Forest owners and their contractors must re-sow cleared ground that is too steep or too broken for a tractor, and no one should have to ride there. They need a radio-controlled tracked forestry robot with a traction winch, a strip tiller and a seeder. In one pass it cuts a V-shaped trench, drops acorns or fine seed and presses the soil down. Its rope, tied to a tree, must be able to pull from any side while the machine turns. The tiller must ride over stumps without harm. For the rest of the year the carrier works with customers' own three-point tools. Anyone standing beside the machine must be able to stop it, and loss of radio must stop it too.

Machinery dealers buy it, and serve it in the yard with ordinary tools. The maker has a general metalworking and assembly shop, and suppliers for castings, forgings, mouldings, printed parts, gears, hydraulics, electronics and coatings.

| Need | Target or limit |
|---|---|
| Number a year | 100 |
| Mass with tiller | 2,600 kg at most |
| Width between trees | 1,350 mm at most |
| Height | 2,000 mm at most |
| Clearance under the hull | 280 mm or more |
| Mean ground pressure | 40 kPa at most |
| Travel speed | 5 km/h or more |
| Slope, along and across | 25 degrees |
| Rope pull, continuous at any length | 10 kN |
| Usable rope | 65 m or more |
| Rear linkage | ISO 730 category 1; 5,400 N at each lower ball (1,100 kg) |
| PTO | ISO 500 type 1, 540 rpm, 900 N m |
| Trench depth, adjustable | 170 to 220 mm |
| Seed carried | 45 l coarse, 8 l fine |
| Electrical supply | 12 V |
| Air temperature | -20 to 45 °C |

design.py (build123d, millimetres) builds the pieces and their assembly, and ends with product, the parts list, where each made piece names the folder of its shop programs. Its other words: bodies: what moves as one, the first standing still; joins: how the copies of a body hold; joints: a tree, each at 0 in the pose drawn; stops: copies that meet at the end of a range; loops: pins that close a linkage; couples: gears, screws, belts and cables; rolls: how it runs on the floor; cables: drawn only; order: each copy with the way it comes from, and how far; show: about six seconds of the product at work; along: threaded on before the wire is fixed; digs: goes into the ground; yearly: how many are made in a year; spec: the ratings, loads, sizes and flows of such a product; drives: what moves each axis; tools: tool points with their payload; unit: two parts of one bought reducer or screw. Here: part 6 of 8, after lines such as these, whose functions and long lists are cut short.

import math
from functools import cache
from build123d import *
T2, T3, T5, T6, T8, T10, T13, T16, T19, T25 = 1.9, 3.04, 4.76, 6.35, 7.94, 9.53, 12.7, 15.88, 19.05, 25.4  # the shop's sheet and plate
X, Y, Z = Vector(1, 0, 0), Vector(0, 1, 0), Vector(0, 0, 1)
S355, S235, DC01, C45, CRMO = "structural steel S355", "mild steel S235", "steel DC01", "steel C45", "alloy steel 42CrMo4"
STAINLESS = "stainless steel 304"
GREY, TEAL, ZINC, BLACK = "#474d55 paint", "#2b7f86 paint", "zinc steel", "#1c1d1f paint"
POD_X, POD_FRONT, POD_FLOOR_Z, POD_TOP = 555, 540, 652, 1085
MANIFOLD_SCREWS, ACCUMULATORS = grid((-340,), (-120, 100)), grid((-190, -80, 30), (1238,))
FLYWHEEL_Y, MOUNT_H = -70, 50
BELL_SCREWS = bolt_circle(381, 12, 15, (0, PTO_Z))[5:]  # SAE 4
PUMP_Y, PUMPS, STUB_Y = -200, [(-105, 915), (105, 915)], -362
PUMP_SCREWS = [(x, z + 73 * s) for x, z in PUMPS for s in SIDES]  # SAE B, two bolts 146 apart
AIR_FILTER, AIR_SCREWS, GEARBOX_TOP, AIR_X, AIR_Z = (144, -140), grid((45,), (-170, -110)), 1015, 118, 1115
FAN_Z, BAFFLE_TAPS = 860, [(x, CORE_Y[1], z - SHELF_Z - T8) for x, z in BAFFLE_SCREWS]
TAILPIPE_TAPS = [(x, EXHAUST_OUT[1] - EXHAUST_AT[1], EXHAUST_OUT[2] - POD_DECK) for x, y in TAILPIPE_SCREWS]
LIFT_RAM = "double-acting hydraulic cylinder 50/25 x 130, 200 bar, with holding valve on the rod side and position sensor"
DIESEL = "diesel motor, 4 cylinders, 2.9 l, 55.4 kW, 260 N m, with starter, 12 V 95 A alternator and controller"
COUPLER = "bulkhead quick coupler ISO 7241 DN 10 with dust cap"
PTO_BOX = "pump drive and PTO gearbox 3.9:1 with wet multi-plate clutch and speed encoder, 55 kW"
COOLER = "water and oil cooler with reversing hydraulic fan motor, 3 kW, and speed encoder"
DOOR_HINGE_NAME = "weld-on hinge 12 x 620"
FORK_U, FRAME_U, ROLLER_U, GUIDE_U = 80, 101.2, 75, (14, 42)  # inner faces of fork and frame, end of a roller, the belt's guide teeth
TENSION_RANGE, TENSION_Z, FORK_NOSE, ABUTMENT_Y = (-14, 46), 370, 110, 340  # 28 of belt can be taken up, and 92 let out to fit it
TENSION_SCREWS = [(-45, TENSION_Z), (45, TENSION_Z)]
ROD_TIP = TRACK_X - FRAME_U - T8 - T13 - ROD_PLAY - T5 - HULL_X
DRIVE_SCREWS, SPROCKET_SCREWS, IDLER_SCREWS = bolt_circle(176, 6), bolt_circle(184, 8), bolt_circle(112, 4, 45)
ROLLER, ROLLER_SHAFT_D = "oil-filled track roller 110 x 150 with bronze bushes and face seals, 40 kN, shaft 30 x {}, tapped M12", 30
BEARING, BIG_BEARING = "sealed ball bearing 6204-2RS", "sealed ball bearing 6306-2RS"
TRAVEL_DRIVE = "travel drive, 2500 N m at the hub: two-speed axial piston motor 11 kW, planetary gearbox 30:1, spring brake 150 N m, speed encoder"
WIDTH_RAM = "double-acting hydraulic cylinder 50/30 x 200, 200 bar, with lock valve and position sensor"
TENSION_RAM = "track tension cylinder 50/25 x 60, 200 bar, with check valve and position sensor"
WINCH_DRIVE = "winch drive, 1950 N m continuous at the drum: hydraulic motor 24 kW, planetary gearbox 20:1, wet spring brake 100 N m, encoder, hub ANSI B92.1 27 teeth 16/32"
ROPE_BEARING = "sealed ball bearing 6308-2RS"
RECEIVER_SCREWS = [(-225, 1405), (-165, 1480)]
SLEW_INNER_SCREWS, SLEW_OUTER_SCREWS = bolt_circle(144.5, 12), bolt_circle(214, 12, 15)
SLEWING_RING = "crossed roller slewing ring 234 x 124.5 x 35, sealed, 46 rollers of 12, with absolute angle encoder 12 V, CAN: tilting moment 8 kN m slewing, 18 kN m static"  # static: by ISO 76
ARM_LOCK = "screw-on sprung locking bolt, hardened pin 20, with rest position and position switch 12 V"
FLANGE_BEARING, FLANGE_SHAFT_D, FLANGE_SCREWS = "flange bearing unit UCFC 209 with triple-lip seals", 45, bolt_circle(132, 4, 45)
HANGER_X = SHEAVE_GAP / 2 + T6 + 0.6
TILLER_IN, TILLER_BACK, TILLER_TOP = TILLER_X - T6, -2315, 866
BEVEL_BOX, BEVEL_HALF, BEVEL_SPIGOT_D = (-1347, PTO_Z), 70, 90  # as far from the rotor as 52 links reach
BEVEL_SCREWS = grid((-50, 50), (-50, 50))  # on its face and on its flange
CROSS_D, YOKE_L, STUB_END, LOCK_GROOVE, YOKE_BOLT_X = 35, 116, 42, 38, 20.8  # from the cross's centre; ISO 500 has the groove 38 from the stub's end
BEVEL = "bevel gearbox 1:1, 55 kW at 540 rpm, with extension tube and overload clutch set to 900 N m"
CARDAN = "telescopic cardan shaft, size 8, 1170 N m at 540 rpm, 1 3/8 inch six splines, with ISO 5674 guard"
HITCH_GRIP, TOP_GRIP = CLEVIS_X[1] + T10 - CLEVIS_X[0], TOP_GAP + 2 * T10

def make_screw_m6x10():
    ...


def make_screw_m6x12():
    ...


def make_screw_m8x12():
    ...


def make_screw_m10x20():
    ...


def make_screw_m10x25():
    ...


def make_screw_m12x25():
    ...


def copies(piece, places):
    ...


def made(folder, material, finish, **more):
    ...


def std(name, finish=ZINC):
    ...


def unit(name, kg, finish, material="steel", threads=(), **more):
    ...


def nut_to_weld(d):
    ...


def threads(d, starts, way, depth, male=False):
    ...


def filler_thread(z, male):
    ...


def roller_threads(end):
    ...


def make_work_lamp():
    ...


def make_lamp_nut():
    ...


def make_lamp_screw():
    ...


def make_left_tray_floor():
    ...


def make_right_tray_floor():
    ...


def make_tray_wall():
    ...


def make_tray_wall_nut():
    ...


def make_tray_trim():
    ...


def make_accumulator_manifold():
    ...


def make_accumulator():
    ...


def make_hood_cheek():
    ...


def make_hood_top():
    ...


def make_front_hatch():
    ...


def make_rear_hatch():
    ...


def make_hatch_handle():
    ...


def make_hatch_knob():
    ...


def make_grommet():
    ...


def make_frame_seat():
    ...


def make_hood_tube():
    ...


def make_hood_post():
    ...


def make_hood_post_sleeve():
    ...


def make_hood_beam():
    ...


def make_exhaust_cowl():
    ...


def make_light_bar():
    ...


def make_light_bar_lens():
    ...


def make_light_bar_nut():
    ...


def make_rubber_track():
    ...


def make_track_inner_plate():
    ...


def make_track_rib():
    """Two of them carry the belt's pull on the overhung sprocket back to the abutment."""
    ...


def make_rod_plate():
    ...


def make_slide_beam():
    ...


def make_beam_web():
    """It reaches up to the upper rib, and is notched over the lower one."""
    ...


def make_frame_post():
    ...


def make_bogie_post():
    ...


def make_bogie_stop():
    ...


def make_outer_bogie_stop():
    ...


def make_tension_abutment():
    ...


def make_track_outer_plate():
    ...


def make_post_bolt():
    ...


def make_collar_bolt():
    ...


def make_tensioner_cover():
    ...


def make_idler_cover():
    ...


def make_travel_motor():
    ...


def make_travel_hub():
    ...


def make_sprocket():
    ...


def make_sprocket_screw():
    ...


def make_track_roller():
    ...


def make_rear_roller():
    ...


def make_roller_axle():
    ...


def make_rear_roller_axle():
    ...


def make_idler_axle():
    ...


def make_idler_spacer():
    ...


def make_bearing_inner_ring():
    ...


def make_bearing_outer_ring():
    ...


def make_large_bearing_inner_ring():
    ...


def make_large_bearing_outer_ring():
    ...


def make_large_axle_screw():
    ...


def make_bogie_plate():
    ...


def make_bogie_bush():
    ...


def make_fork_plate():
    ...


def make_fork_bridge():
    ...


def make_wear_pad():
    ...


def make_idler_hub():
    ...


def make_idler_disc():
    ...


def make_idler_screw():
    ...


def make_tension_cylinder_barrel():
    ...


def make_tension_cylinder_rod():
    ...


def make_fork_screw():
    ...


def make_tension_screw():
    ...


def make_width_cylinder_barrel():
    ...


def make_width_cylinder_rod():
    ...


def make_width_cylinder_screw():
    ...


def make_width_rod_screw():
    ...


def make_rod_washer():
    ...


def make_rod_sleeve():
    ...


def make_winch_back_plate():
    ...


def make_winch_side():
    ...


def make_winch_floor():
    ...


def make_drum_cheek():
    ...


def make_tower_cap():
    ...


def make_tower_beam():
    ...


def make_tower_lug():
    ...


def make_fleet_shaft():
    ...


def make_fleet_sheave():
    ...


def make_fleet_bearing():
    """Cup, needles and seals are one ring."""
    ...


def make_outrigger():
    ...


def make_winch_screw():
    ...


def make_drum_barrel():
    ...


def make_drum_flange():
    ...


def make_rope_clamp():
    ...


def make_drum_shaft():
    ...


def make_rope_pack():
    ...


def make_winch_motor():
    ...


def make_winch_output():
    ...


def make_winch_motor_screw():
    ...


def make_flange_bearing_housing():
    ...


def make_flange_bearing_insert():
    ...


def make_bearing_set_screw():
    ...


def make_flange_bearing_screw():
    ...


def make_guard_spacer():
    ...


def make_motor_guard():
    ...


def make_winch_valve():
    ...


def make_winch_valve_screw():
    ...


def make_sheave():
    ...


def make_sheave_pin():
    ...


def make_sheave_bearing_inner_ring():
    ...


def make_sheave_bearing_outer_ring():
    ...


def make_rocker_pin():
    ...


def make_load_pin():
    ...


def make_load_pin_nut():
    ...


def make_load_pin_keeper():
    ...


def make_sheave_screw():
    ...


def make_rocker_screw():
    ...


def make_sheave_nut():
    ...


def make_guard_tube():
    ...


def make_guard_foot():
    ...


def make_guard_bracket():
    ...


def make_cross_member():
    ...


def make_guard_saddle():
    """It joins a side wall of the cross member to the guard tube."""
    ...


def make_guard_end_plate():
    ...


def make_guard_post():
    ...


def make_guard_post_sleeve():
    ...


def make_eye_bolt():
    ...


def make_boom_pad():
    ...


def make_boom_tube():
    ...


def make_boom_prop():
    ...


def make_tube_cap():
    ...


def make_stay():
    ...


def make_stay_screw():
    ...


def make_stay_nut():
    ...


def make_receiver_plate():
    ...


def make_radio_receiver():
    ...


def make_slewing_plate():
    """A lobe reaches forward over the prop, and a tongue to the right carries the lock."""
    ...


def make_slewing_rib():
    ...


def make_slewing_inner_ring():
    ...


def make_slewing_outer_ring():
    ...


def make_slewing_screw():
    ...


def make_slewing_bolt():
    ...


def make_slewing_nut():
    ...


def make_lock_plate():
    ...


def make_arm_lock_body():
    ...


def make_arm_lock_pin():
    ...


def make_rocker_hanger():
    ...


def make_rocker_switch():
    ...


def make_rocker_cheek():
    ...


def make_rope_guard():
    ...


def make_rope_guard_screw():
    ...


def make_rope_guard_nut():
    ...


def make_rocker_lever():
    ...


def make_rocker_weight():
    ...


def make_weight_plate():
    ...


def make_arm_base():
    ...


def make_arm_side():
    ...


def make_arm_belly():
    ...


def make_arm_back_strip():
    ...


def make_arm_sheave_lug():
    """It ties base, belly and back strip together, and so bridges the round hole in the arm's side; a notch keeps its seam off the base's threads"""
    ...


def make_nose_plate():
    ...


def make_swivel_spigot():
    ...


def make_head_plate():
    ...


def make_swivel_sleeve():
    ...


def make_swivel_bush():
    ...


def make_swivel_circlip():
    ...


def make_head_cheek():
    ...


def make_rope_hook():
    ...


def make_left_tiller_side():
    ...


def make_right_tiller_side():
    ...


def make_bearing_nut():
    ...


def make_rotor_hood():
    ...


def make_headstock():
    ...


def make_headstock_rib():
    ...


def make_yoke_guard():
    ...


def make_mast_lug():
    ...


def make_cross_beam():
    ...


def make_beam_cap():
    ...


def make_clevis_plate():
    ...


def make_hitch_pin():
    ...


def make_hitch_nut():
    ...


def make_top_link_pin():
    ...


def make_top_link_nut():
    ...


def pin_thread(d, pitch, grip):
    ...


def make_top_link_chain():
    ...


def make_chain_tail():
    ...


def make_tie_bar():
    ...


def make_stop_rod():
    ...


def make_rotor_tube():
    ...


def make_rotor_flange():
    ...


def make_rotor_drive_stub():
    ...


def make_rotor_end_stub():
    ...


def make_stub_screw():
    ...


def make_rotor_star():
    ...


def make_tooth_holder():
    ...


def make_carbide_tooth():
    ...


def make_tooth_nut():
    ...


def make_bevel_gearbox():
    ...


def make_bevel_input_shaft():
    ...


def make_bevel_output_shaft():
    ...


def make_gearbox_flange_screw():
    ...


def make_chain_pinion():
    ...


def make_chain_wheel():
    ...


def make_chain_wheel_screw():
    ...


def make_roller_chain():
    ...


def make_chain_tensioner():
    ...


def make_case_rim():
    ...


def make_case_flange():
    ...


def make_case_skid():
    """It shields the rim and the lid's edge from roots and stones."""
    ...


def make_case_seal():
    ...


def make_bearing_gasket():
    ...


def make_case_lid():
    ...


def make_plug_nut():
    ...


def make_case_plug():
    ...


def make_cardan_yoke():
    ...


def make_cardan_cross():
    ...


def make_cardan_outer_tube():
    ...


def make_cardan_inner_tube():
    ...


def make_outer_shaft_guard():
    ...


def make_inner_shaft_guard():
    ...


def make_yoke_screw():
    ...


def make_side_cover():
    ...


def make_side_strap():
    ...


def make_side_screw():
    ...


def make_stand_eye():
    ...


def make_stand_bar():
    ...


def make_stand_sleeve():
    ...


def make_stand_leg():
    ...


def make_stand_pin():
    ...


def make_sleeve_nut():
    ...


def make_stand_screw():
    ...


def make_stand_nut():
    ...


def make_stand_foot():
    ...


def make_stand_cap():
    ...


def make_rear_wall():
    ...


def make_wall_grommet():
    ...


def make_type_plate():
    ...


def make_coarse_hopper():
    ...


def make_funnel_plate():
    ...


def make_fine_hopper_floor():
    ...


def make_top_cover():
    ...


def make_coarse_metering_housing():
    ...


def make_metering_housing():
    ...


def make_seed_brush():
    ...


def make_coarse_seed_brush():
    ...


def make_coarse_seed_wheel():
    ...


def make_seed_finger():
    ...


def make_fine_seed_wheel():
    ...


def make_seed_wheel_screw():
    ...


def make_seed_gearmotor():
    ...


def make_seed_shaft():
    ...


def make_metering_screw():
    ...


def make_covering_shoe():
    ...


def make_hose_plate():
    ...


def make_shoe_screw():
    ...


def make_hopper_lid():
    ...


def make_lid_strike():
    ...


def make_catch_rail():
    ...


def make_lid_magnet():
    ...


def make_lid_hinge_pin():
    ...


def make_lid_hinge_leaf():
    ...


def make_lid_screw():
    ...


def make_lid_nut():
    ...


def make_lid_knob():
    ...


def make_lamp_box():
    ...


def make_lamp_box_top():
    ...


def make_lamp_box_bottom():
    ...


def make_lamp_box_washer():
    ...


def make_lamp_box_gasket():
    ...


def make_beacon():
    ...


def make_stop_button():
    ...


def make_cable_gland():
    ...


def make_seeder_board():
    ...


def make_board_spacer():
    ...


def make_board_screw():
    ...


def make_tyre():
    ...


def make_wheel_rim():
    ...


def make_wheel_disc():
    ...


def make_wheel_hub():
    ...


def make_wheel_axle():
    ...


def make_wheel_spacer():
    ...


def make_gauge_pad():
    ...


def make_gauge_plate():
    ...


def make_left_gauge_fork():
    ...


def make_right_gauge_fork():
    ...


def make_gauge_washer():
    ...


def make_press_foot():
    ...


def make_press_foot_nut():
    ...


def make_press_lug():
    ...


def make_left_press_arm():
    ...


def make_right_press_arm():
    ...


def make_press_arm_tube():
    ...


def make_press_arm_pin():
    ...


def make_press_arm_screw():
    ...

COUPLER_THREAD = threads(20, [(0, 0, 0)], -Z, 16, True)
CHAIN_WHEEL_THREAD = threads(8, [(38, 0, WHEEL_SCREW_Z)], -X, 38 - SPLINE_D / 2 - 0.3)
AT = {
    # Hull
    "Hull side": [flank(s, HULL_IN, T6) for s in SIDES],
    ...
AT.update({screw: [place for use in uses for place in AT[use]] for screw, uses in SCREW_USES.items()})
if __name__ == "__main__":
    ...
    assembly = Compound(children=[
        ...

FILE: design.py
        *copies(make_work_lamp(), AT["Work lamp"]),  # Work lamp
        *copies(make_lamp_nut(), AT["Lamp nut"]),  # Lamp nut
        *copies(make_lamp_screw(), AT["Lamp screw"]),  # Lamp screw
        *copies(make_left_tray_floor(), AT["Left tray floor"]),  # Left tray floor
        *copies(make_right_tray_floor(), AT["Right tray floor"]),  # Right tray floor
        *copies(make_tray_wall(), AT["Tray wall"]),  # Tray wall
        *copies(make_tray_wall_nut(), AT["Tray wall nut"]),  # Tray wall nut
        *copies(make_tray_trim(), AT["Tray trim"]),  # Tray trim
        *copies(make_accumulator_manifold(), AT["Accumulator manifold"]),  # Accumulator manifold
        *copies(make_accumulator(), AT["Accumulator"]),  # Accumulator
        *copies(make_hood_cheek(), AT["Hood cheek"]),  # Hood cheek
        *copies(make_hood_top(), AT["Hood top"]),  # Hood top
        *copies(make_front_hatch(), AT["Front hatch"]),  # Front hatch
        *copies(make_rear_hatch(), AT["Rear hatch"]),  # Rear hatch
        *copies(make_hatch_handle(), AT["Hatch handle"]),  # Hatch handle
        *copies(make_hatch_knob(), AT["Hatch knob"]),  # Hatch knob
        *copies(make_grommet(), AT["Grommet"]),  # Grommet
        *copies(make_frame_seat(), AT["Frame seat"]),  # Frame seat
        *copies(make_hood_tube(), AT["Hood tube"]),  # Hood tube
        *copies(make_hood_post(), AT["Hood post"]),  # Hood post
        *copies(make_hood_post_sleeve(), AT["Hood post sleeve"]),  # Hood post sleeve
        *copies(make_hood_beam(), AT["Hood beam"]),  # Hood beam
        *copies(make_exhaust_cowl(), AT["Exhaust cowl"]),  # Exhaust cowl
        *copies(make_light_bar(), AT["Light bar"]),  # Light bar
        *copies(make_light_bar_lens(), AT["Light bar lens"]),  # Light bar lens
        *copies(make_light_bar_nut(), AT["Light bar nut"]),  # Light bar nut
        *copies(make_rubber_track(), AT["Rubber track"]),  # Rubber track
        *copies(make_track_inner_plate(), AT["Track inner plate"]),  # Track inner plate
        *copies(make_track_rib(), AT["Track rib"]),  # Track rib
        *copies(make_rod_plate(), AT["Rod plate"]),  # Rod plate
        *copies(make_slide_beam(), AT["Slide beam"]),  # Slide beam
        *copies(make_beam_web(), AT["Beam web"]),  # Beam web
        *copies(make_frame_post(), AT["Frame post"]),  # Frame post
        *copies(make_bogie_post(), AT["Bogie post"]),  # Bogie post
        *copies(make_bogie_stop(), AT["Bogie stop"]),  # Bogie stop
        *copies(make_outer_bogie_stop(), AT["Outer bogie stop"]),  # Outer bogie stop
        *copies(make_tension_abutment(), AT["Tension abutment"]),  # Tension abutment
        *copies(make_track_outer_plate(), AT["Track outer plate"]),  # Track outer plate
        *copies(make_post_bolt(), AT["Post bolt"]),  # Post bolt
        *copies(make_collar_bolt(), AT["Collar bolt"]),  # Collar bolt
        *copies(make_tensioner_cover(), AT["Tensioner cover"]),  # Tensioner cover
        *copies(make_idler_cover(), AT["Idler cover"]),  # Idler cover
        *copies(make_travel_motor(), AT["Travel motor"]),  # Travel motor
        *copies(make_travel_hub(), AT["Travel hub"]),  # Travel hub
        *copies(make_sprocket(), AT["Sprocket"]),  # Sprocket
        *copies(make_sprocket_screw(), AT["Sprocket screw"]),  # Sprocket screw
        *copies(make_track_roller(), AT["Track roller"]),  # Track roller
        *copies(make_rear_roller(), AT["Rear roller"]),  # Rear roller
        *copies(make_roller_axle(), AT["Roller axle"]),  # Roller axle
        *copies(make_rear_roller_axle(), AT["Rear roller axle"]),  # Rear roller axle
        *copies(make_idler_axle(), AT["Idler axle"]),  # Idler axle
        *copies(make_idler_spacer(), AT["Idler spacer"]),  # Idler spacer
        *copies(make_bearing_inner_ring(), AT["Bearing inner ring"]),  # Bearing inner ring
        *copies(make_bearing_outer_ring(), AT["Bearing outer ring"]),  # Bearing outer ring
        *copies(make_large_bearing_inner_ring(), AT["Large bearing inner ring"]),  # Large bearing inner ring
        *copies(make_large_bearing_outer_ring(), AT["Large bearing outer ring"]),  # Large bearing outer ring

        *copies(make_large_axle_screw(), AT["Large axle screw"]),  # Large axle screw
        *copies(make_bogie_plate(), AT["Bogie plate"]),  # Bogie plate
        *copies(make_bogie_bush(), AT["Bogie bush"]),  # Bogie bush
        *copies(make_fork_plate(), AT["Fork plate"]),  # Fork plate
        *copies(make_fork_bridge(), AT["Fork bridge"]),  # Fork bridge
        *copies(make_wear_pad(), AT["Wear pad"]),  # Wear pad
        *copies(make_idler_hub(), AT["Idler hub"]),  # Idler hub
        *copies(make_idler_disc(), AT["Idler disc"]),  # Idler disc
        *copies(make_idler_screw(), AT["Idler screw"]),  # Idler screw
        *copies(make_tension_cylinder_barrel(), AT["Tension cylinder barrel"]),  # Tension cylinder barrel
        *copies(make_tension_cylinder_rod(), AT["Tension cylinder rod"]),  # Tension cylinder rod
        *copies(make_fork_screw(), AT["Fork screw"]),  # Fork screw
        *copies(make_tension_screw(), AT["Tension screw"]),  # Tension screw
        *copies(make_width_cylinder_barrel(), AT["Width cylinder barrel"]),  # Width cylinder barrel
        *copies(make_width_cylinder_rod(), AT["Width cylinder rod"]),  # Width cylinder rod
        *copies(make_width_cylinder_screw(), AT["Width cylinder screw"]),  # Width cylinder screw
        *copies(make_width_rod_screw(), AT["Width rod screw"]),  # Width rod screw
        *copies(make_rod_washer(), AT["Rod washer"]),  # Rod washer
        *copies(make_rod_sleeve(), AT["Rod sleeve"]),  # Rod sleeve
        *copies(make_winch_back_plate(), AT["Winch back plate"]),  # Winch back plate
        *copies(make_winch_side(), AT["Winch side"]),  # Winch side
        *copies(make_winch_floor(), AT["Winch floor"]),  # Winch floor
        *copies(make_drum_cheek(), AT["Drum cheek"]),  # Drum cheek
        *copies(make_tower_cap(), AT["Tower cap"]),  # Tower cap
        *copies(make_tower_beam(), AT["Tower beam"]),  # Tower beam
        *copies(make_tower_lug(), AT["Tower lug"]),  # Tower lug
        *copies(make_fleet_shaft(), AT["Fleet shaft"]),  # Fleet shaft
        *copies(make_fleet_sheave(), AT["Fleet sheave"]),  # Fleet sheave
        *copies(make_fleet_bearing(), AT["Fleet bearing"]),  # Fleet bearing
        *copies(make_outrigger(), AT["Outrigger"]),  # Outrigger
        *copies(make_winch_screw(), AT["Winch screw"]),  # Winch screw
        *copies(make_drum_barrel(), AT["Drum barrel"]),  # Drum barrel
        *copies(make_drum_flange(), AT["Drum flange"]),  # Drum flange
        *copies(make_rope_clamp(), AT["Rope clamp"]),  # Rope clamp
        *copies(make_drum_shaft(), AT["Drum shaft"]),  # Drum shaft
        *copies(make_rope_pack(), AT["Rope pack"]),  # Rope pack
        *copies(make_winch_motor(), AT["Winch motor"]),  # Winch motor
        *copies(make_winch_output(), AT["Winch output"]),  # Winch output
        *copies(make_winch_motor_screw(), AT["Winch motor screw"]),  # Winch motor screw
        *copies(make_flange_bearing_housing(), AT["Flange bearing housing"]),  # Flange bearing housing
        *copies(make_flange_bearing_insert(), AT["Flange bearing insert"]),  # Flange bearing insert
        *copies(make_bearing_set_screw(), AT["Bearing set screw"]),  # Bearing set screw
        *copies(make_flange_bearing_screw(), AT["Flange bearing screw"]),  # Flange bearing screw
        *copies(make_guard_spacer(), AT["Guard spacer"]),  # Guard spacer
        *copies(make_motor_guard(), AT["Motor guard"]),  # Motor guard
        *copies(make_winch_valve(), AT["Winch valve"]),  # Winch valve
        *copies(make_winch_valve_screw(), AT["Winch valve screw"]),  # Winch valve screw
        *copies(make_sheave(), AT["Sheave"]),  # Sheave
        *copies(make_sheave_pin(), AT["Sheave pin"]),  # Sheave pin
        *copies(make_sheave_bearing_inner_ring(), AT["Sheave bearing inner ring"]),  # Sheave bearing inner ring
        *copies(make_sheave_bearing_outer_ring(), AT["Sheave bearing outer ring"]),  # Sheave bearing outer ring
        *copies(make_rocker_pin(), AT["Rocker pin"]),  # Rocker pin
        *copies(make_load_pin(), AT["Load pin"]),  # Load pin
        *copies(make_load_pin_nut(), AT["Load pin nut"]),  # Load pin nut
        *copies(make_load_pin_keeper(), AT["Load pin keeper"]),  # Load pin keeper
        *copies(make_sheave_screw(), AT["Sheave screw"]),  # Sheave screw
        *copies(make_rocker_screw(), AT["Rocker screw"]),  # Rocker screw
        *copies(make_sheave_nut(), AT["Sheave nut"]),  # Sheave nut
        *copies(make_guard_tube(), AT["Guard tube"]),  # Guard tube
        *copies(make_guard_foot(), AT["Guard foot"]),  # Guard foot
        *copies(make_guard_bracket(), AT["Guard bracket"]),  # Guard bracket
        *copies(make_cross_member(), AT["Cross member"]),  # Cross member
        *copies(make_guard_saddle(), AT["Guard saddle"]),  # Guard saddle
        *copies(make_guard_end_plate(), AT["Guard end plate"]),  # Guard end plate
        *copies(make_guard_post(), AT["Guard post"]),  # Guard post
        *copies(make_guard_post_sleeve(), AT["Guard post sleeve"]),  # Guard post sleeve
        *copies(make_eye_bolt(), AT["Eye bolt"]),  # Eye bolt
        *copies(make_boom_pad(), AT["Boom pad"]),  # Boom pad
        *copies(make_boom_tube(), AT["Boom tube"]),  # Boom tube
        *copies(make_boom_prop(), AT["Boom prop"]),  # Boom prop
        *copies(make_tube_cap(), AT["Tube cap"]),  # Tube cap
        *copies(make_stay(), AT["Stay"]),  # Stay
        *copies(make_stay_screw(), AT["Stay screw"]),  # Stay screw
        *copies(make_stay_nut(), AT["Stay nut"]),  # Stay nut
        *copies(make_receiver_plate(), AT["Receiver plate"]),  # Receiver plate
        *copies(make_radio_receiver(), AT["Radio receiver"]),  # Radio receiver
        *copies(make_slewing_plate(), AT["Slewing plate"]),  # Slewing plate
        *copies(make_slewing_rib(), AT["Slewing rib"]),  # Slewing rib
        *copies(make_slewing_inner_ring(), AT["Slewing inner ring"]),  # Slewing inner ring
        *copies(make_slewing_outer_ring(), AT["Slewing outer ring"]),  # Slewing outer ring
        *copies(make_slewing_screw(), AT["Slewing screw"]),  # Slewing screw
        *copies(make_slewing_bolt(), AT["Slewing bolt"]),  # Slewing bolt
        *copies(make_slewing_nut(), AT["Slewing nut"]),  # Slewing nut
        *copies(make_lock_plate(), AT["Lock plate"]),  # Lock plate
        *copies(make_arm_lock_body(), AT["Arm lock body"]),  # Arm lock body
        *copies(make_arm_lock_pin(), AT["Arm lock pin"]),  # Arm lock pin
        *copies(make_rocker_hanger(), AT["Rocker hanger"]),  # Rocker hanger
        *copies(make_rocker_switch(), AT["Rocker switch"]),  # Rocker switch
        *copies(make_rocker_cheek(), AT["Rocker cheek"]),  # Rocker cheek
        *copies(make_rope_guard(), AT["Rope guard"]),  # Rope guard
        *copies(make_rope_guard_screw(), AT["Rope guard screw"]),  # Rope guard screw
        *copies(make_rope_guard_nut(), AT["Rope guard nut"]),  # Rope guard nut
        *copies(make_rocker_lever(), AT["Rocker lever"]),  # Rocker lever
        *copies(make_rocker_weight(), AT["Rocker weight"]),  # Rocker weight
        *copies(make_weight_plate(), AT["Weight plate"]),  # Weight plate
        *copies(make_arm_base(), AT["Arm base"]),  # Arm base
        *copies(make_arm_side(), AT["Arm side"]),  # Arm side
        *copies(make_arm_belly(), AT["Arm belly"]),  # Arm belly
        *copies(make_arm_back_strip(), AT["Arm back strip"]),  # Arm back strip
        *copies(make_arm_sheave_lug(), AT["Arm sheave lug"]),  # Arm sheave lug
        *copies(make_nose_plate(), AT["Nose plate"]),  # Nose plate
        *copies(make_swivel_spigot(), AT["Swivel spigot"]),  # Swivel spigot
        *copies(make_head_plate(), AT["Head plate"]),  # Head plate
        *copies(make_swivel_sleeve(), AT["Swivel sleeve"]),  # Swivel sleeve
        *copies(make_swivel_bush(), AT["Swivel bush"]),  # Swivel bush
        *copies(make_swivel_circlip(), AT["Swivel circlip"]),  # Swivel circlip
        *copies(make_head_cheek(), AT["Head cheek"]),  # Head cheek
        *copies(make_rope_hook(), AT["Rope hook"]),  # Rope hook
        *copies(make_left_tiller_side(), AT["Left tiller side"]),  # Left tiller side
        *copies(make_right_tiller_side(), AT["Right tiller side"]),  # Right tiller side
        *copies(make_bearing_nut(), AT["Bearing nut"]),  # Bearing nut
        *copies(make_rotor_hood(), AT["Rotor hood"]),  # Rotor hood
        *copies(make_headstock(), AT["Headstock"]),  # Headstock
        *copies(make_headstock_rib(), AT["Headstock rib"]),  # Headstock rib
        *copies(make_yoke_guard(), AT["Yoke guard"]),  # Yoke guard
        *copies(make_mast_lug(), AT["Mast lug"]),  # Mast lug
        *copies(make_cross_beam(), AT["Cross beam"]),  # Cross beam
        *copies(make_beam_cap(), AT["Beam cap"]),  # Beam cap
        *copies(make_clevis_plate(), AT["Clevis plate"]),  # Clevis plate
        *copies(make_hitch_pin(), AT["Hitch pin"]),  # Hitch pin
        *copies(make_hitch_nut(), AT["Hitch nut"]),  # Hitch nut
        *copies(make_top_link_pin(), AT["Top link pin"]),  # Top link pin
        *copies(make_top_link_nut(), AT["Top link nut"]),  # Top link nut
        *copies(make_top_link_chain(), AT["Top link chain"]),  # Top link chain
        *copies(make_chain_tail(), AT["Chain tail"]),  # Chain tail
        *copies(make_tie_bar(), AT["Tie bar"]),  # Tie bar
        *copies(make_stop_rod(), AT["Stop rod"]),  # Stop rod
        *copies(make_rotor_tube(), AT["Rotor tube"]),  # Rotor tube
        *copies(make_rotor_flange(), AT["Rotor flange"]),  # Rotor flange
        *copies(make_rotor_drive_stub(), AT["Rotor drive stub"]),  # Rotor drive stub
        *copies(make_rotor_end_stub(), AT["Rotor end stub"]),  # Rotor end stub
        *copies(make_stub_screw(), AT["Stub screw"]),  # Stub screw
        *copies(make_rotor_star(), AT["Rotor star"]),  # Rotor star
        *copies(make_tooth_holder(), AT["Tooth holder"]),  # Tooth holder
        *copies(make_carbide_tooth(), AT["Carbide tooth"]),  # Carbide tooth
        *copies(make_tooth_nut(), AT["Tooth nut"]),  # Tooth nut
        *copies(make_bevel_gearbox(), AT["Bevel gearbox"]),  # Bevel gearbox
        *copies(make_bevel_input_shaft(), AT["Bevel input shaft"]),  # Bevel input shaft
        *copies(make_bevel_output_shaft(), AT["Bevel output shaft"]),  # Bevel output shaft
        *copies(make_gearbox_flange_screw(), AT["Gearbox flange screw"]),  # Gearbox flange screw
        *copies(make_chain_pinion(), AT["Chain pinion"]),  # Chain pinion
        *copies(make_chain_wheel(), AT["Chain wheel"]),  # Chain wheel
        *copies(make_chain_wheel_screw(), AT["Chain wheel screw"]),  # Chain wheel screw
        *copies(make_roller_chain(), AT["Roller chain"]),  # Roller chain
        *copies(make_chain_tensioner(), AT["Chain tensioner"]),  # Chain tensioner
        *copies(make_case_rim(), AT["Case rim"]),  # Case rim
        *copies(make_case_flange(), AT["Case flange"]),  # Case flange
        *copies(make_case_skid(), AT["Case skid"]),  # Case skid
        *copies(make_case_seal(), AT["Case seal"]),  # Case seal
        *copies(make_bearing_gasket(), AT["Bearing gasket"]),  # Bearing gasket
        *copies(make_case_lid(), AT["Case lid"]),  # Case lid
        *copies(make_plug_nut(), AT["Plug nut"]),  # Plug nut
        *copies(make_case_plug(), AT["Case plug"]),  # Case plug
        *copies(make_cardan_yoke(), AT["Cardan yoke"]),  # Cardan yoke
        *copies(make_cardan_cross(), AT["Cardan cross"]),  # Cardan cross
        *copies(make_cardan_outer_tube(), AT["Cardan outer tube"]),  # Cardan outer tube
        *copies(make_cardan_inner_tube(), AT["Cardan inner tube"]),  # Cardan inner tube
        *copies(make_outer_shaft_guard(), AT["Outer shaft guard"]),  # Outer shaft guard
        *copies(make_inner_shaft_guard(), AT["Inner shaft guard"]),  # Inner shaft guard
        *copies(make_yoke_screw(), AT["Yoke screw"]),  # Yoke screw
        *copies(make_side_cover(), AT["Side cover"]),  # Side cover
        *copies(make_side_strap(), AT["Side strap"]),  # Side strap
        *copies(make_side_screw(), AT["Side screw"]),  # Side screw
        *copies(make_stand_eye(), AT["Stand eye"]),  # Stand eye
        *copies(make_stand_bar(), AT["Stand bar"]),  # Stand bar
        *copies(make_stand_sleeve(), AT["Stand sleeve"]),  # Stand sleeve
        *copies(make_stand_leg(), AT["Stand leg"]),  # Stand leg
        *copies(make_stand_pin(), AT["Stand pin"]),  # Stand pin
        *copies(make_sleeve_nut(), AT["Sleeve nut"]),  # Sleeve nut
        *copies(make_stand_screw(), AT["Stand screw"]),  # Stand screw
        *copies(make_stand_nut(), AT["Stand nut"]),  # Stand nut
        *copies(make_stand_foot(), AT["Stand foot"]),  # Stand foot
        *copies(make_stand_cap(), AT["Stand cap"]),  # Stand cap
        *copies(make_rear_wall(), AT["Rear wall"]),  # Rear wall
        *copies(make_wall_grommet(), AT["Wall grommet"]),  # Wall grommet
        *copies(make_type_plate(), AT["Type plate"]),  # Type plate
        *copies(make_coarse_hopper(), AT["Coarse hopper"]),  # Coarse hopper
        *copies(make_funnel_plate(), AT["Funnel plate"]),  # Funnel plate
        *copies(make_fine_hopper_floor(), AT["Fine hopper floor"]),  # Fine hopper floor
        *copies(make_top_cover(), AT["Top cover"]),  # Top cover
        *copies(make_coarse_metering_housing(), AT["Coarse metering housing"]),  # Coarse metering housing
        *copies(make_metering_housing(), AT["Metering housing"]),  # Metering housing
        *copies(make_seed_brush(), AT["Seed brush"]),  # Seed brush
        *copies(make_coarse_seed_brush(), AT["Coarse seed brush"]),  # Coarse seed brush
        *copies(make_coarse_seed_wheel(), AT["Coarse seed wheel"]),  # Coarse seed wheel
        *copies(make_seed_finger(), AT["Seed finger"]),  # Seed finger
        *copies(make_fine_seed_wheel(), AT["Fine seed wheel"]),  # Fine seed wheel
        *copies(make_seed_wheel_screw(), AT["Seed wheel screw"]),  # Seed wheel screw
        *copies(make_seed_gearmotor(), AT["Seed gearmotor"]),  # Seed gearmotor
        *copies(make_seed_shaft(), AT["Seed shaft"]),  # Seed shaft
        *copies(make_metering_screw(), AT["Metering screw"]),  # Metering screw
        *copies(make_covering_shoe(), AT["Covering shoe"]),  # Covering shoe
        *copies(make_hose_plate(), AT["Hose plate"]),  # Hose plate
        *copies(make_shoe_screw(), AT["Shoe screw"]),  # Shoe screw
        *copies(make_hopper_lid(), AT["Hopper lid"]),  # Hopper lid
        *copies(make_lid_strike(), AT["Lid strike"]),  # Lid strike
        *copies(make_catch_rail(), AT["Catch rail"]),  # Catch rail
        *copies(make_lid_magnet(), AT["Lid magnet"]),  # Lid magnet
        *copies(make_lid_hinge_pin(), AT["Lid hinge pin"]),  # Lid hinge pin
        *copies(make_lid_hinge_leaf(), AT["Lid hinge leaf"]),  # Lid hinge leaf
        *copies(make_lid_screw(), AT["Lid screw"]),  # Lid screw
        *copies(make_lid_nut(), AT["Lid nut"]),  # Lid nut
        *copies(make_lid_knob(), AT["Lid knob"]),  # Lid knob
        *copies(make_lamp_box(), AT["Lamp box"]),  # Lamp box
        *copies(make_lamp_box_top(), AT["Lamp box top"]),  # Lamp box top
        *copies(make_lamp_box_bottom(), AT["Lamp box bottom"]),  # Lamp box bottom
        *copies(make_lamp_box_washer(), AT["Lamp box washer"]),  # Lamp box washer
        *copies(make_lamp_box_gasket(), AT["Lamp box gasket"]),  # Lamp box gasket
        *copies(make_beacon(), AT["Beacon"]),  # Beacon
        *copies(make_stop_button(), AT["Stop button"]),  # Stop button
        *copies(make_cable_gland(), AT["Cable gland"]),  # Cable gland
        *copies(make_seeder_board(), AT["Seeder board"]),  # Seeder board
        *copies(make_board_spacer(), AT["Board spacer"]),  # Board spacer
        *copies(make_board_screw(), AT["Board screw"]),  # Board screw
        *copies(make_tyre(), AT["Tyre"]),  # Tyre
        *copies(make_wheel_rim(), AT["Wheel rim"]),  # Wheel rim
        *copies(make_wheel_disc(), AT["Wheel disc"]),  # Wheel disc
        *copies(make_wheel_hub(), AT["Wheel hub"]),  # Wheel hub
        *copies(make_wheel_axle(), AT["Wheel axle"]),  # Wheel axle
        *copies(make_wheel_spacer(), AT["Wheel spacer"]),  # Wheel spacer
        *copies(make_gauge_pad(), AT["Gauge pad"]),  # Gauge pad
        *copies(make_gauge_plate(), AT["Gauge plate"]),  # Gauge plate
        *copies(make_left_gauge_fork(), AT["Left gauge fork"]),  # Left gauge fork
        *copies(make_right_gauge_fork(), AT["Right gauge fork"]),  # Right gauge fork
        *copies(make_gauge_washer(), AT["Gauge washer"]),  # Gauge washer
        *copies(make_press_foot(), AT["Press foot"]),  # Press foot
        *copies(make_press_foot_nut(), AT["Press foot nut"]),  # Press foot nut
        *copies(make_press_lug(), AT["Press lug"]),  # Press lug
        *copies(make_left_press_arm(), AT["Left press arm"]),  # Left press arm
        *copies(make_right_press_arm(), AT["Right press arm"]),  # Right press arm
        *copies(make_press_arm_tube(), AT["Press arm tube"]),  # Press arm tube
        *copies(make_press_arm_pin(), AT["Press arm pin"]),  # Press arm pin
        *copies(make_press_arm_screw(), AT["Press arm screw"]),  # Press arm screw
        *copies(make_screw_m6x10(), AT["Screw M6x10"]),  # Screw M6x10
        *copies(make_screw_m6x12(), AT["Screw M6x12"]),  # Screw M6x12
        *copies(make_screw_m8x12(), AT["Screw M8x12"]),  # Screw M8x12
        *copies(make_screw_m10x20(), AT["Screw M10x20"]),  # Screw M10x20
        *copies(make_screw_m10x25(), AT["Screw M10x25"]),  # Screw M10x25
        *copies(make_screw_m12x25(), AT["Screw M12x25"]),  # Screw M12x25
    ])

PIECES = {
    # Hull
    "Hull side": made("hull_side", S355, GREY),
    "Hull floor": made("hull_floor", S355, GREY),
    "Front wall": made("front_wall", S355, GREY),
    "Bulkhead": made("bulkhead", S355, GREY),
    "Beam sleeve": made("beam_sleeve", S355, GREY),
    "Slide liner": unit("square slide liner 78.2 x 70.8, UHMW-PE, cut to 520", 0.55, "black plastic", "HDPE"),
    "Slide shim": unit("PET shim strip 72 x 520, 0.25 to 1.5 thick as the slide needs", 0.037, "white plastic", "PET"),
    "Wiper plate": made("wiper_plate", DC01, GREY),
    "Engine bearer": made("engine_bearer", S355, GREY),
    "Cylinder pad": made("cylinder_pad", S355, GREY),
    "Cooler shelf": made("cooler_shelf", S355, GREY),
    "Top link beam": made("top_link_beam", S355, GREY),
    "Top link lug": made("top_link_lug", S355, GREY),
    "Tail lug": made("tail_lug", S355, GREY),
    "PTO shield": made("pto_shield", S235, GREY),
    "Coupler panel": made("coupler_panel", S355, GREY),
    "Coupler rib": made("coupler_rib", S235, GREY),
    "Lift boss": made("lift_boss", S355, GREY),
    "Lift bush": made("lift_bush", "phosphor bronze", "bronze"),
    "Left pod floor": made("left_pod_floor", S355, GREY),
    "Right pod floor": made("right_pod_floor", S355, GREY),
    "Side rail": made("side_rail", S235, GREY),
    "Left upright": made("left_upright", S355, GREY),
    "Right upright": made("right_upright", S355, GREY),
    "Skid plate": made("skid_plate", "wear steel 450 HB", GREY),
    "Skid screw": std("ISO4017 M8x20"),
    "Skid pad": made("skid_pad", S235, GREY),
    "Valve nut": nut_to_weld(8),
    "Hood nut": nut_to_weld(10),
    "Eye nut": nut_to_weld(12),
    "Winch nut": nut_to_weld(16),
    "Side grommet": unit("edge grommet 100 for 6 mm plate", 0.02, "black rubber", "rubber EPDM"),
    "Bulkhead grommet": unit("edge grommet 70 for 5 mm plate", 0.01, "black rubber", "rubber EPDM"),
    "Ball pin": unit("ball pin 50, M16", 0.7, "chrome", threads=threads(16, [(0, 0, 0)], -Z, 28, True)),
    "Ball nut": std("ISO7040 M16"),
    # Rear lift
    "Lift arm": made("lift_arm", S355, GREY),
    "Lift tube": made("lift_tube", S355, GREY),
    "Hitch eye": made("hitch_eye", S355, GREY),
    "Hitch ball": unit("weld-in lower link ball end, category 1, bore 22.4, 35 wide", 0.45, ZINC),
    "Lift pin": made("lift_pin", CRMO, ZINC),
    "Cylinder pin": made("cylinder_pin", CRMO, ZINC),
    "Pin washer": made("pin_washer", S355, ZINC),
    "Pin screw": unit("lubricating screw M12 x 25 with flush nipple", 0.035, ZINC, threads=threads(12, [(0, 0, 0)], -Z, 25, True)),
    "Cylinder spacer": made("cylinder_spacer", S235, ZINC),
    "Lift cylinder barrel": unit(LIFT_RAM, 5.5, BLACK),
    "Lift cylinder rod": unit(LIFT_RAM, 3, "chrome"),
    "Apron": made("apron", "fabric", "#2f5548 plastic"),
    "Apron strip": made("apron_strip", S235, GREY),
    "Apron screw": std("ISO4017 M5x10"),
    "Yellow coupler": unit(COUPLER, 0.15, "#d9b23a plastic", threads=COUPLER_THREAD),
    "Green coupler": unit(COUPLER, 0.15, "#4f8f5c plastic", threads=COUPLER_THREAD),
    "Blue coupler": unit(COUPLER, 0.15, "#3f4f7c plastic", threads=COUPLER_THREAD),
    "Red coupler": unit(COUPLER, 0.15, "#c9453f plastic", threads=COUPLER_THREAD),
    "White coupler": unit(COUPLER, 0.15, "#e4e6e8 plastic", threads=COUPLER_THREAD),
    "Tool coupler": unit("flat-face coupler ISO 16028 DN 19, 350 bar", 0.5, ZINC, threads=threads(24, [(0, 0, 0)], -Z, 16, True)),
    "Implement socket": unit("sealed socket with keyed plug, 24 poles, 12 V 25 A", 0.2, "#b4694a plastic", "PA6",
        threads(24, [(0, 0, 0)], -Z, 16, True)),
    "Stop socket": unit("sealed socket with keyed plug and tethered bridging cap, 4 poles, 12 V 6 A", 0.08, "black plastic", "PA6", COUPLER_THREAD),
    # Power pack
    "Engine mount": unit("rubber engine mount 70 x 50, M12", 0.5, "black rubber",
        threads=threads(12, [(0, 0, 0)], -Z, 14, True) + threads(12, [(0, 0, MOUNT_H)], -Z, 20)),
    "Engine": unit(DIESEL, 215, "#5a5f66 paint", "cast iron", threads(10, [(x, FLYWHEEL_Y, z) for x, z in BELL_SCREWS], Y, 22)),
    "Flywheel": unit(DIESEL, 26, "steel"),
    "Engine screw": std("ISO4017 M12x30"),
    "PTO gearbox": unit(PTO_BOX, 46, "#6b7078 paint", "cast iron",
        threads(12, [(x, PUMP_Y, z) for x, z in PUMP_SCREWS], Y, 24) + threads(8, [(x, y, GEARBOX_TOP) for x, y in AIR_SCREWS], -Z, 16)),
    "PTO stub": unit(PTO_BOX, 4, "steel"),
    "Gearbox input": unit(PTO_BOX, 8, "steel"),
    "Bell screw": std("ISO4017 M10x30"),
    "Travel pump": unit("tandem swashplate pump 2 x 21 cm3, 350 bar, with charge pump, 12 V proportional coils, brake release and two-speed valves",
        30, BLACK),
    "Tool pump": unit("axial piston pump 46 cm3, 300 bar, with charge pump 11 cm3, selector valve 12 V and gear pump 9 cm3, 200 bar", 32, BLACK),
    "Pump screw": std("ISO4017 M12x35"),
    "Air filter": unit("air filter with cyclone, 6 inch", 2.5, "black plastic", "PP"),
    "Cooler": unit(COOLER, 24, "aluminium", "aluminium", threads(6, BAFFLE_TAPS, -Y, 14)),
    "Fan": unit(COOLER, 1.5, "black plastic", "PA6"),
    "Cooler baffle": made("cooler_baffle", DC01, GREY),
    "Valve bank": unit("CAN valve bank 12 V 15 A, 200 bar: 10 sections of 40, each with a two-way actuator, the lift's with a float position; relief valve", 22, "steel"),
    "Return filter": unit("in-line return filter 40 l/min, 10 micron, with bypass", 1.3, BLACK, "aluminium"),
    "Unit screw": std("ISO4017 M8x16"),
    "Valve screw": std("ISO4017 M8x20"),
    "Foot screw": std("ISO4017 M6x16"),
    "Battery": unit("starter battery 12 V 74 Ah with hold-down", 17.5, "black plastic", "PP"),
    "Exhaust filter": unit("insulated oxidation catalyst with particle filter and silencer, stage V", 19, "stainless steel", STAINLESS,
        threads(8, TAILPIPE_TAPS, -Z, 16)),
    "Tailpipe": made("tailpipe", STAINLESS, "stainless steel"),
    "Tailpipe elbow": unit("butt-weld elbow EN 10253-4, 90 degrees, 48.3 x 2, radius 57", 0.21, "stainless steel", STAINLESS),
    "Tailpipe flange": made("tailpipe_flange", STAINLESS, "stainless steel"),
    "Tailpipe screw": std("ISO4017 M8x16", "stainless steel"),
    "Controller": unit("mobile controller 12 V, CAN, 24 PWM outputs 3 A, safety relay, two-axis tilt sensor", 1.2, "aluminium", "aluminium"),
    "Fuse box": unit("sealed fuse and relay box with isolator, 12 V 100 A", 0.8, "black plastic", "PA6"),
    "Oil tank top": made("oil_tank_top", DC01, GREY),
    "Oil tank bottom": made("oil_tank_bottom", DC01, GREY),
    "Fuel tank top": made("fuel_tank_top", DC01, GREY),
    "Fuel tank bottom": made("fuel_tank_bottom", DC01, GREY),
    "Tank end": made("tank_end", DC01, GREY),
    "Tank port": unit("weld-in hydraulic port G1/2 with hose adapter", 0.05, GREY),
    "Suction port": unit("weld-in hydraulic port G1 1/4 with hose adapter", 0.15, GREY),
    "Filler neck": unit("weld-in filler neck with thread M60 x 2", 0.3, GREY, threads=filler_thread(70, True)),
    "Filler cap": unit("screw filler cap M60 x 2 with NBR seal and roll-over vent valve", 0.1, "black plastic", "PA6", filler_thread(0, False)),
    # Pods, trays and hood
    "Left pod skin": made("left_pod_skin", DC01, GREY),
    "Right pod skin": made("right_pod_skin", DC01, GREY),
    "Pod cleat": made("pod_cleat", S235, GREY),
    "Pod screw": std("ISO4017 M8x16"),
    "Grille": made("grille", DC01, GREY),
    "Grille nut": std("CLINCH M6"),
    "Pod door": made("pod_door", DC01, GREY),
    "Door grip": made("door_grip", DC01, GREY),
    "Door hinge pin": unit(DOOR_HINGE_NAME, 0.2, GREY),
    "Door hinge leaf": unit(DOOR_HINGE_NAME, 0.5, GREY),
    "Door magnet": unit("flanged neodymium pot magnet 20 x 7, 90 N, for 120 C", 0.02, ZINC),
    "Work lamp": unit("flush LED work lamp 12 V 12 W", 0.3, "#fffbe0 plastic", "aluminium"),
    "Lamp nut": std("CLINCH M5"),
    "Lamp screw": std("ISO4762 M5x10"),
    "Left tray floor": made("left_tray_floor", DC01, TEAL),
    "Right tray floor": made("right_tray_floor", DC01, TEAL),
    "Tray wall": made("tray_wall", DC01, TEAL),
    "Tray wall nut": std("CLINCH M6"),
    "Tray trim": made("tray_trim", S235, TEAL),
    "Accumulator manifold": unit("accumulator manifold with check valves, 250 bar, and a reducing valve set to 40 bar", 5, BLACK, "aluminium",
        threads(8, [(x, y, POD_TOP + T3) for x, y in MANIFOLD_SCREWS], Z, 16) + threads(18, [(-357, y, z) for y, z in ACCUMULATORS], X, 16)),
    "Accumulator": unit("hydraulic diaphragm accumulator 0.7 l, 210 bar, precharged to 150 bar", 2.6, "#b8302c paint", threads=threads(18, [(0, 0, 0)], -Z, 12, True)),
    "Hood cheek": made("hood_cheek", S355, TEAL),
    "Hood top": made("hood_top", DC01, TEAL),
    "Front hatch": made("front_hatch", DC01, TEAL),
    "Rear hatch": made("rear_hatch", DC01, TEAL),
    "Hatch handle": unit("weld-on bow handle 100 x 45", 0.1, TEAL),
    "Hatch knob": unit("knob 32 with stud M6 x 10", 0.015, "black plastic", "PA6", threads(6, [(0, 0, 0)], -Z, 10, True)),
    "Grommet": unit("cable grommet 14 x 7 for 3 mm sheet", 0.001, "black rubber", "rubber EPDM"),
    "Frame seat": made("frame_seat", S355, TEAL),
    "Hood tube": made("hood_tube", S235, TEAL),
    "Hood post": made("hood_post", S235, TEAL),
    "Hood post sleeve": made("hood_post_sleeve", S235, TEAL),
    "Hood beam": made("hood_beam", S235, TEAL),
    "Exhaust cowl": made("exhaust_cowl", DC01, TEAL),
    "Light bar": unit("LED light bar 12 V 36 W with feet", 1.4, "#2a2c30 paint", "aluminium"),
    "Light bar lens": unit("LED light bar 12 V 36 W with feet", 0.02, "#c9ccd0 plastic", "PC"),
    "Light bar nut": std("CLINCH M6"),
    # Track units
    "Rubber track": unit("rubber track belt 300 x 72 with steel cords and cores", 70, "#38393b rubber", "rubber"),
    "Track inner plate": made("track_inner_plate", S355, GREY),
    "Track rib": made("track_rib", S355, GREY),
    "Rod plate": made("rod_plate", S355, GREY),
    "Slide beam": made("slide_beam", S355, GREY),
    "Beam web": made("beam_web", S355, GREY),
    "Frame post": made("frame_post", S355, GREY),
    "Bogie post": made("bogie_post", S355, GREY),
    "Bogie stop": made("bogie_stop", S355, GREY),
    "Outer bogie stop": made("bogie_stop", S355, GREY),
    "Tension abutment": made("tension_abutment", S355, GREY),
    "Track outer plate": made("track_outer_plate", S355, GREY),
    "Post bolt": unit("lubricating bolt M12 x 30 with guarded nipple", 0.1, ZINC, threads=threads(12, [(0, 0, 0)], -Z, 30, True)),
    "Collar bolt": unit("collar bolt M12 x 30 with domed head", 0.1, ZINC, threads=threads(12, [(0, 0, 0)], -Z, 30, True)),
    "Tensioner cover": made("tensioner_cover", S355, GREY),
    "Idler cover": made("idler_cover", S355, GREY),
    "Travel motor": unit(TRAVEL_DRIVE, 19, BLACK, "cast iron", threads(12, [(*p, -FRAME_U) for p in DRIVE_SCREWS], Z, 20)),
    "Travel hub": unit(TRAVEL_DRIVE, 14, "#3a3d42 paint", "cast iron", threads(10, [(*p, -T13 / 2) for p in SPROCKET_SCREWS], -Z, 23)),
    "Sprocket": made("sprocket", "wear steel 450 HB", BLACK),
    "Sprocket screw": std("ISO4762 M10x35"),
    "Track roller": unit(ROLLER.format(160), 4.3, BLACK),
    "Rear roller": unit(ROLLER.format(202), 4.3, BLACK),
    "Roller axle": unit(ROLLER.format(160), 1.3, BLACK, threads=roller_threads(FORK_U)),
    "Rear roller axle": unit(ROLLER.format(202), 1.5, BLACK, threads=roller_threads(FRAME_U)),

    "Idler axle": made("idler_axle", C45, ZINC),
    "Idler spacer": unit("ground spacer ring 30 x 42 x 5", 0.026, ZINC),
    "Bearing inner ring": unit(BEARING, 0.045, "steel"),
    "Bearing outer ring": unit(BEARING, 0.06, "steel"),
    "Large bearing inner ring": unit(BIG_BEARING, 0.15, "steel"),
    "Large bearing outer ring": unit(BIG_BEARING, 0.2, "steel"),
    "Large axle screw": std("ISO4017 M16x30"),
    "Bogie plate": made("bogie_plate", S355, GREY),
    "Bogie bush": made("bogie_bush", "phosphor bronze", "bronze"),
    "Fork plate": made("fork_plate", S355, GREY),
    "Fork bridge": made("fork_bridge", S355, GREY),
    "Wear pad": made("wear_pad", "acetal (POM)", "black plastic"),
    "Idler hub": made("idler_hub", C45, BLACK),
    "Idler disc": made("idler_disc", S355, BLACK),
    "Idler screw": std("ISO4017 M8x25"),
    "Tension cylinder barrel": unit(TENSION_RAM, 2.3, BLACK, threads=threads(12, [(x, 0, 0) for x, z in TENSION_SCREWS], Z, 18)),
    "Tension cylinder rod": unit(TENSION_RAM, 1.05, "chrome", threads=threads(12, [(0, 0, ABUTMENT_Y - FORK_NOSE + 8)], -Z, 24)),
    "Fork screw": std("ISO4017 M12x40"),
    "Tension screw": std("ISO4017 M12x30"),
    "Width cylinder barrel": unit(WIDTH_RAM, 3.6, BLACK),
    "Width cylinder rod": unit(WIDTH_RAM, 2.2, "chrome", threads=threads(16, [(0, 0, ROD_TIP)], -Z, 32)),
    "Width cylinder screw": std("ISO4017 M10x35"),
    "Width rod screw": std("ISO4017 M16x50"),
    "Rod washer": made("rod_washer", S355, ZINC),
    "Rod sleeve": made("rod_sleeve", S355, ZINC),
    # Traction winch
    "Winch back plate": made("winch_back_plate", S355, GREY),
    "Winch side": made("winch_side", S355, GREY),
    "Winch floor": made("winch_floor", S355, GREY),
    "Drum cheek": made("drum_cheek", S355, GREY),
    "Tower cap": made("tower_cap", S355, GREY),
    "Tower beam": made("tower_beam", S355, GREY),
    "Tower lug": made("tower_lug", S355, GREY),
    "Fleet shaft": made("fleet_shaft", "hardened shaft steel", "chrome"),
    "Fleet sheave": made("fleet_sheave", C45, "#b5382f paint"),
    "Fleet bearing": unit("sealed drawn cup needle bearing HK 4020-2RS", 0.05, "steel"),
    "Outrigger": made("outrigger", S355, GREY),
    "Winch screw": std("ISO4017 M16x30"),
    "Drum barrel": made("drum_barrel", S355, BLACK),
    "Drum flange": made("drum_flange", S355, BLACK),
    "Rope clamp": unit("drum rope clamp for 8 mm rope, two screws M10", 0.25, ZINC),
    "Drum shaft": made("drum_shaft", CRMO, "steel"),
    "Rope pack": unit("compacted wire rope 8 mm, 58 kN, 80 m, wound", 21, "steel"),
    "Winch motor": unit(WINCH_DRIVE, 24, BLACK, "cast iron"),
    "Winch output": unit(WINCH_DRIVE, 3, "steel"),
    "Winch motor screw": std("ISO4017 M12x30"),
    "Flange bearing housing": unit(FLANGE_BEARING, 2, GREY, "cast iron"),
    "Flange bearing insert": unit(FLANGE_BEARING, 0.6, "blackened steel", threads=threads(6, [(0, 30, 35)], -Y, 7.5)),
    "Bearing set screw": std("ISO4026 M6x8"),
    "Flange bearing screw": std("ISO4017 M14x35"),
    "Guard spacer": made("guard_spacer", S235, GREY),
    "Motor guard": made("motor_guard", S355, GREY),
    "Winch valve": unit("winch valve block 100 l/min, 300 bar: proportional pressure limiter 12 V, relief valve sealed at the drive's peak, "
        "lowering valve, brake release", 6, "#7d848c paint"),
    "Winch valve screw": std("ISO4017 M6x16"),
    "Sheave": made("sheave", C45, "#b5382f paint"),
    "Sheave pin": made("sheave_pin", C45, ZINC),
    "Sheave bearing inner ring": unit(ROPE_BEARING, 0.27, "steel"),
    "Sheave bearing outer ring": unit(ROPE_BEARING, 0.37, "steel"),
    "Rocker pin": made("rocker_pin", C45, ZINC),
    "Load pin": unit("load measuring pin 20, 50 kN, 12 V, CAN, M16", 0.35, "stainless steel",
        threads=threads(16, [(0, 0, -2 * (HANGER_X + T6) - 0.2)], -Z, 24, True)),
    "Load pin nut": std("ISO7040 M16"),
    "Load pin keeper": made("load_pin_keeper", S355, ZINC),
    "Sheave screw": std("ISO4017 M12x55"),
    "Rocker screw": std("ISO4017 M12x70"),
    "Sheave nut": std("ISO7040 M12"),
    # Guard frame and rope arm
    "Guard tube": made("guard_tube", S355, GREY),
    "Guard foot": made("guard_foot", S355, GREY),
    "Guard bracket": made("guard_bracket", S355, GREY),
    "Cross member": made("cross_member", S355, GREY),
    "Guard saddle": made("guard_saddle", S355, GREY),
    "Guard end plate": made("guard_end_plate", S355, GREY),
    "Guard post": made("guard_post", S355, GREY),
    "Guard post sleeve": made("guard_post_sleeve", S235, GREY),
    "Eye bolt": unit("eye bolt M12 x 145", 0.3, ZINC, threads=threads(12, [(0, 0, -105)], -Z, 40, True)),
    "Boom pad": made("boom_pad", S355, GREY),
    "Boom tube": made("boom_tube", S355, GREY),
    "Boom prop": made("boom_prop", S355, GREY),
    "Tube cap": made("tube_cap", S235, GREY),
    "Stay": made("stay", S355, GREY),
    "Stay screw": std("ISO4017 M12x50"),
    "Stay nut": std("ISO7040 M12"),
    "Receiver plate": made("receiver_plate", S235, GREY),
    "Radio receiver": unit("radio remote receiver 12 V, CAN, stop circuit PL d", 1.1, "#d9d8d0 plastic", "PC",
        threads(6, [(*p, 0) for p in RECEIVER_SCREWS], Z, 12)),
    "Slewing plate": made("slewing_plate", S355, GREY),
    "Slewing rib": made("slewing_rib", S355, GREY),
    "Slewing inner ring": unit(SLEWING_RING, 3, GREY, threads=threads(10, [(*p, 0) for p in SLEW_INNER_SCREWS], Z, 24)),
    "Slewing outer ring": unit(SLEWING_RING, 4, GREY),
    "Slewing screw": std("ISO4762 M10x35"),
    "Slewing bolt": std("ISO4762 M10x50"),
    "Slewing nut": std("ISO7040 M10"),
    "Lock plate": made("lock_plate", S355, GREY),
    "Arm lock body": unit(ARM_LOCK, 0.95, "blackened steel"),
    "Arm lock pin": unit(ARM_LOCK, 0.35, "steel"),
    "Rocker hanger": made("rocker_hanger", S355, GREY),
    "Rocker switch": unit("proximity switch 12 V, M18 x 1.5, range 4 mm", 0.08, ZINC, threads=threads(18, [(0, 0, 0)], -Z, 6, True)),
    "Rocker cheek": made("rocker_cheek", S355, GREY),
    "Rope guard": unit("spacer sleeve 6.4 x 10 x 26", 0.009, ZINC),
    "Rope guard screw": std("ISO4017 M6x50"),
    "Rope guard nut": std("ISO7040 M6"),
    "Rocker lever": made("rocker_lever", S235, GREY),
    "Rocker weight": made("rocker_weight", S235, GREY),
    "Weight plate": made("weight_plate", S235, GREY),
    "Arm base": made("arm_base", S355, GREY),
    "Arm side": made("arm_side", S355, GREY),
    "Arm belly": made("arm_belly", S355, GREY),
    "Arm back strip": made("arm_back_strip", S355, GREY),
    "Arm sheave lug": made("arm_sheave_lug", S355, GREY),
    "Nose plate": made("nose_plate", S355, GREY),
    "Swivel spigot": made("swivel_spigot", S355, GREY),
    "Head plate": made("head_plate", S355, GREY),
    "Swivel sleeve": made("swivel_sleeve", S355, GREY),
    "Swivel bush": unit("flanged bush 60 x 65 x 30, bronze-backed PTFE, 140 MPa", 0.15, "bronze", "phosphor bronze"),
    "Swivel circlip": unit("circlip DIN 471 60 x 2", 0.013, "blackened steel", "spring steel", flexible=True),
    "Head cheek": made("head_cheek", S355, GREY),
    "Rope hook": unit("swivel hook with latch and rope thimble, grade 10, 2.5 t", 0.48, ZINC),
    # Strip tiller
    "Left tiller side": made("left_tiller_side", S355, GREY),
    "Right tiller side": made("right_tiller_side", S355, GREY),
    "Bearing nut": nut_to_weld(14),
    "Rotor hood": made("rotor_hood", S355, GREY),
    "Headstock": made("headstock", S355, GREY),
    "Headstock rib": made("headstock_rib", S355, GREY),
    "Yoke guard": made("yoke_guard", S235, GREY),
    "Mast lug": made("mast_lug", S355, GREY),
    "Cross beam": made("cross_beam", S355, GREY),
    "Beam cap": made("beam_cap", DC01, GREY),
    "Clevis plate": made("clevis_plate", S355, GREY),
    "Hitch pin": unit("lower link pin, category 1, 22, with thread M20", 0.22, ZINC, threads=pin_thread(20, 2.5, HITCH_GRIP)),
    "Hitch nut": std("ISO7040 M20"),
    "Top link pin": unit("top link pin, category 1, 19, with thread M16", 0.22, ZINC, threads=pin_thread(16, 2, TOP_GRIP)),
    "Top link nut": std("ISO7040 M16"),
    "Top link chain": unit("top link chain 9 mm, grade 8, with two eyes", 1.3, ZINC),
    "Chain tail": unit("round steel chain 9 mm, three links", 0.25, ZINC),
    "Tie bar": made("tie_bar", S235, ZINC),
    "Stop rod": made("stop_rod", S235, ZINC),
    "Rotor tube": made("rotor_tube", S355, BLACK),
    "Rotor flange": made("rotor_flange", S355, BLACK),
    "Rotor drive stub": made("rotor_drive_stub", CRMO, "steel"),
    "Rotor end stub": made("rotor_end_stub", C45, "steel"),
    "Stub screw": std("ISO4762 M12x35"),
    "Rotor star": made("rotor_star", S355, BLACK),
    "Tooth holder": made("tooth_holder", "wear steel 450 HB", BLACK),
    "Carbide tooth": unit("round carbide-tipped cutter tooth 50, M16", 0.27, "steel", threads=threads(16, [(0, 0, -10)], -Z, 25, True)),
    "Tooth nut": std("ISO7040 M16"),
    "Bevel gearbox": unit(BEVEL, 17, GREY, "cast iron",
        threads(12, [(x, BEVEL_HALF, z) for x, z in BEVEL_SCREWS], -Y, 20) + threads(12, [(TILLER_IN, *p) for p in BEVEL_SCREWS], -X, 18)),
    "Bevel input shaft": unit(BEVEL, 2, "steel"),
    "Bevel output shaft": unit(BEVEL, 4.5, "steel"),
    "Gearbox flange screw": std("ISO4017 M12x20"),
    "Chain pinion": unit("chain sprocket 20B-2, 16 teeth, hub ANSI B92.1 27 teeth 16/32", 5.8, "blackened steel", threads=CHAIN_WHEEL_THREAD),
    "Chain wheel": unit("chain sprocket 20B-2, 19 teeth, hub ANSI B92.1 27 teeth 16/32", 8, "blackened steel", threads=CHAIN_WHEEL_THREAD),
    "Chain wheel screw": std("ISO4026 M8x12"),
    "Roller chain": unit("roller chain 20B-2, 31.75 mm pitch, 52 links, in a bath of fluid grease", 11.9, "blackened steel"),
    "Chain tensioner": unit("rubber-sprung chain tensioner, size 18, 350 N, with roller", 0.9, BLACK, threads=threads(10, [(0, 0, 0)], Z, 18)),
    "Case rim": made("case_rim", S355, GREY),
    "Case flange": made("case_flange", S355, GREY),
    "Case skid": made("case_skid", "wear steel 450 HB", GREY),
    "Case seal": made("case_seal", "rubber NBR", "black rubber"),
    "Bearing gasket": unit("oil-proof fibre gasket 160 x 105 x 0.5, four holes on 132", 0.01, "#4f7a5a plastic", "phenolic laminate"),
    "Case lid": made("case_lid", DC01, GREY),
    "Plug nut": nut_to_weld(16),
    "Case plug": unit("screw plug M16 with NBR seal", 0.025, ZINC, threads=threads(16, [(0, 0, 0)], -Z, 12, True)),
    "Cardan yoke": unit(CARDAN, 2, BLACK, threads=threads(12, [(YOKE_BOLT_X, -10, STUB_END + LOCK_GROOVE)], -Y, 20)),
    "Cardan cross": unit(CARDAN, 1.2, "steel"),
    "Cardan outer tube": unit(CARDAN, 3.6, BLACK),
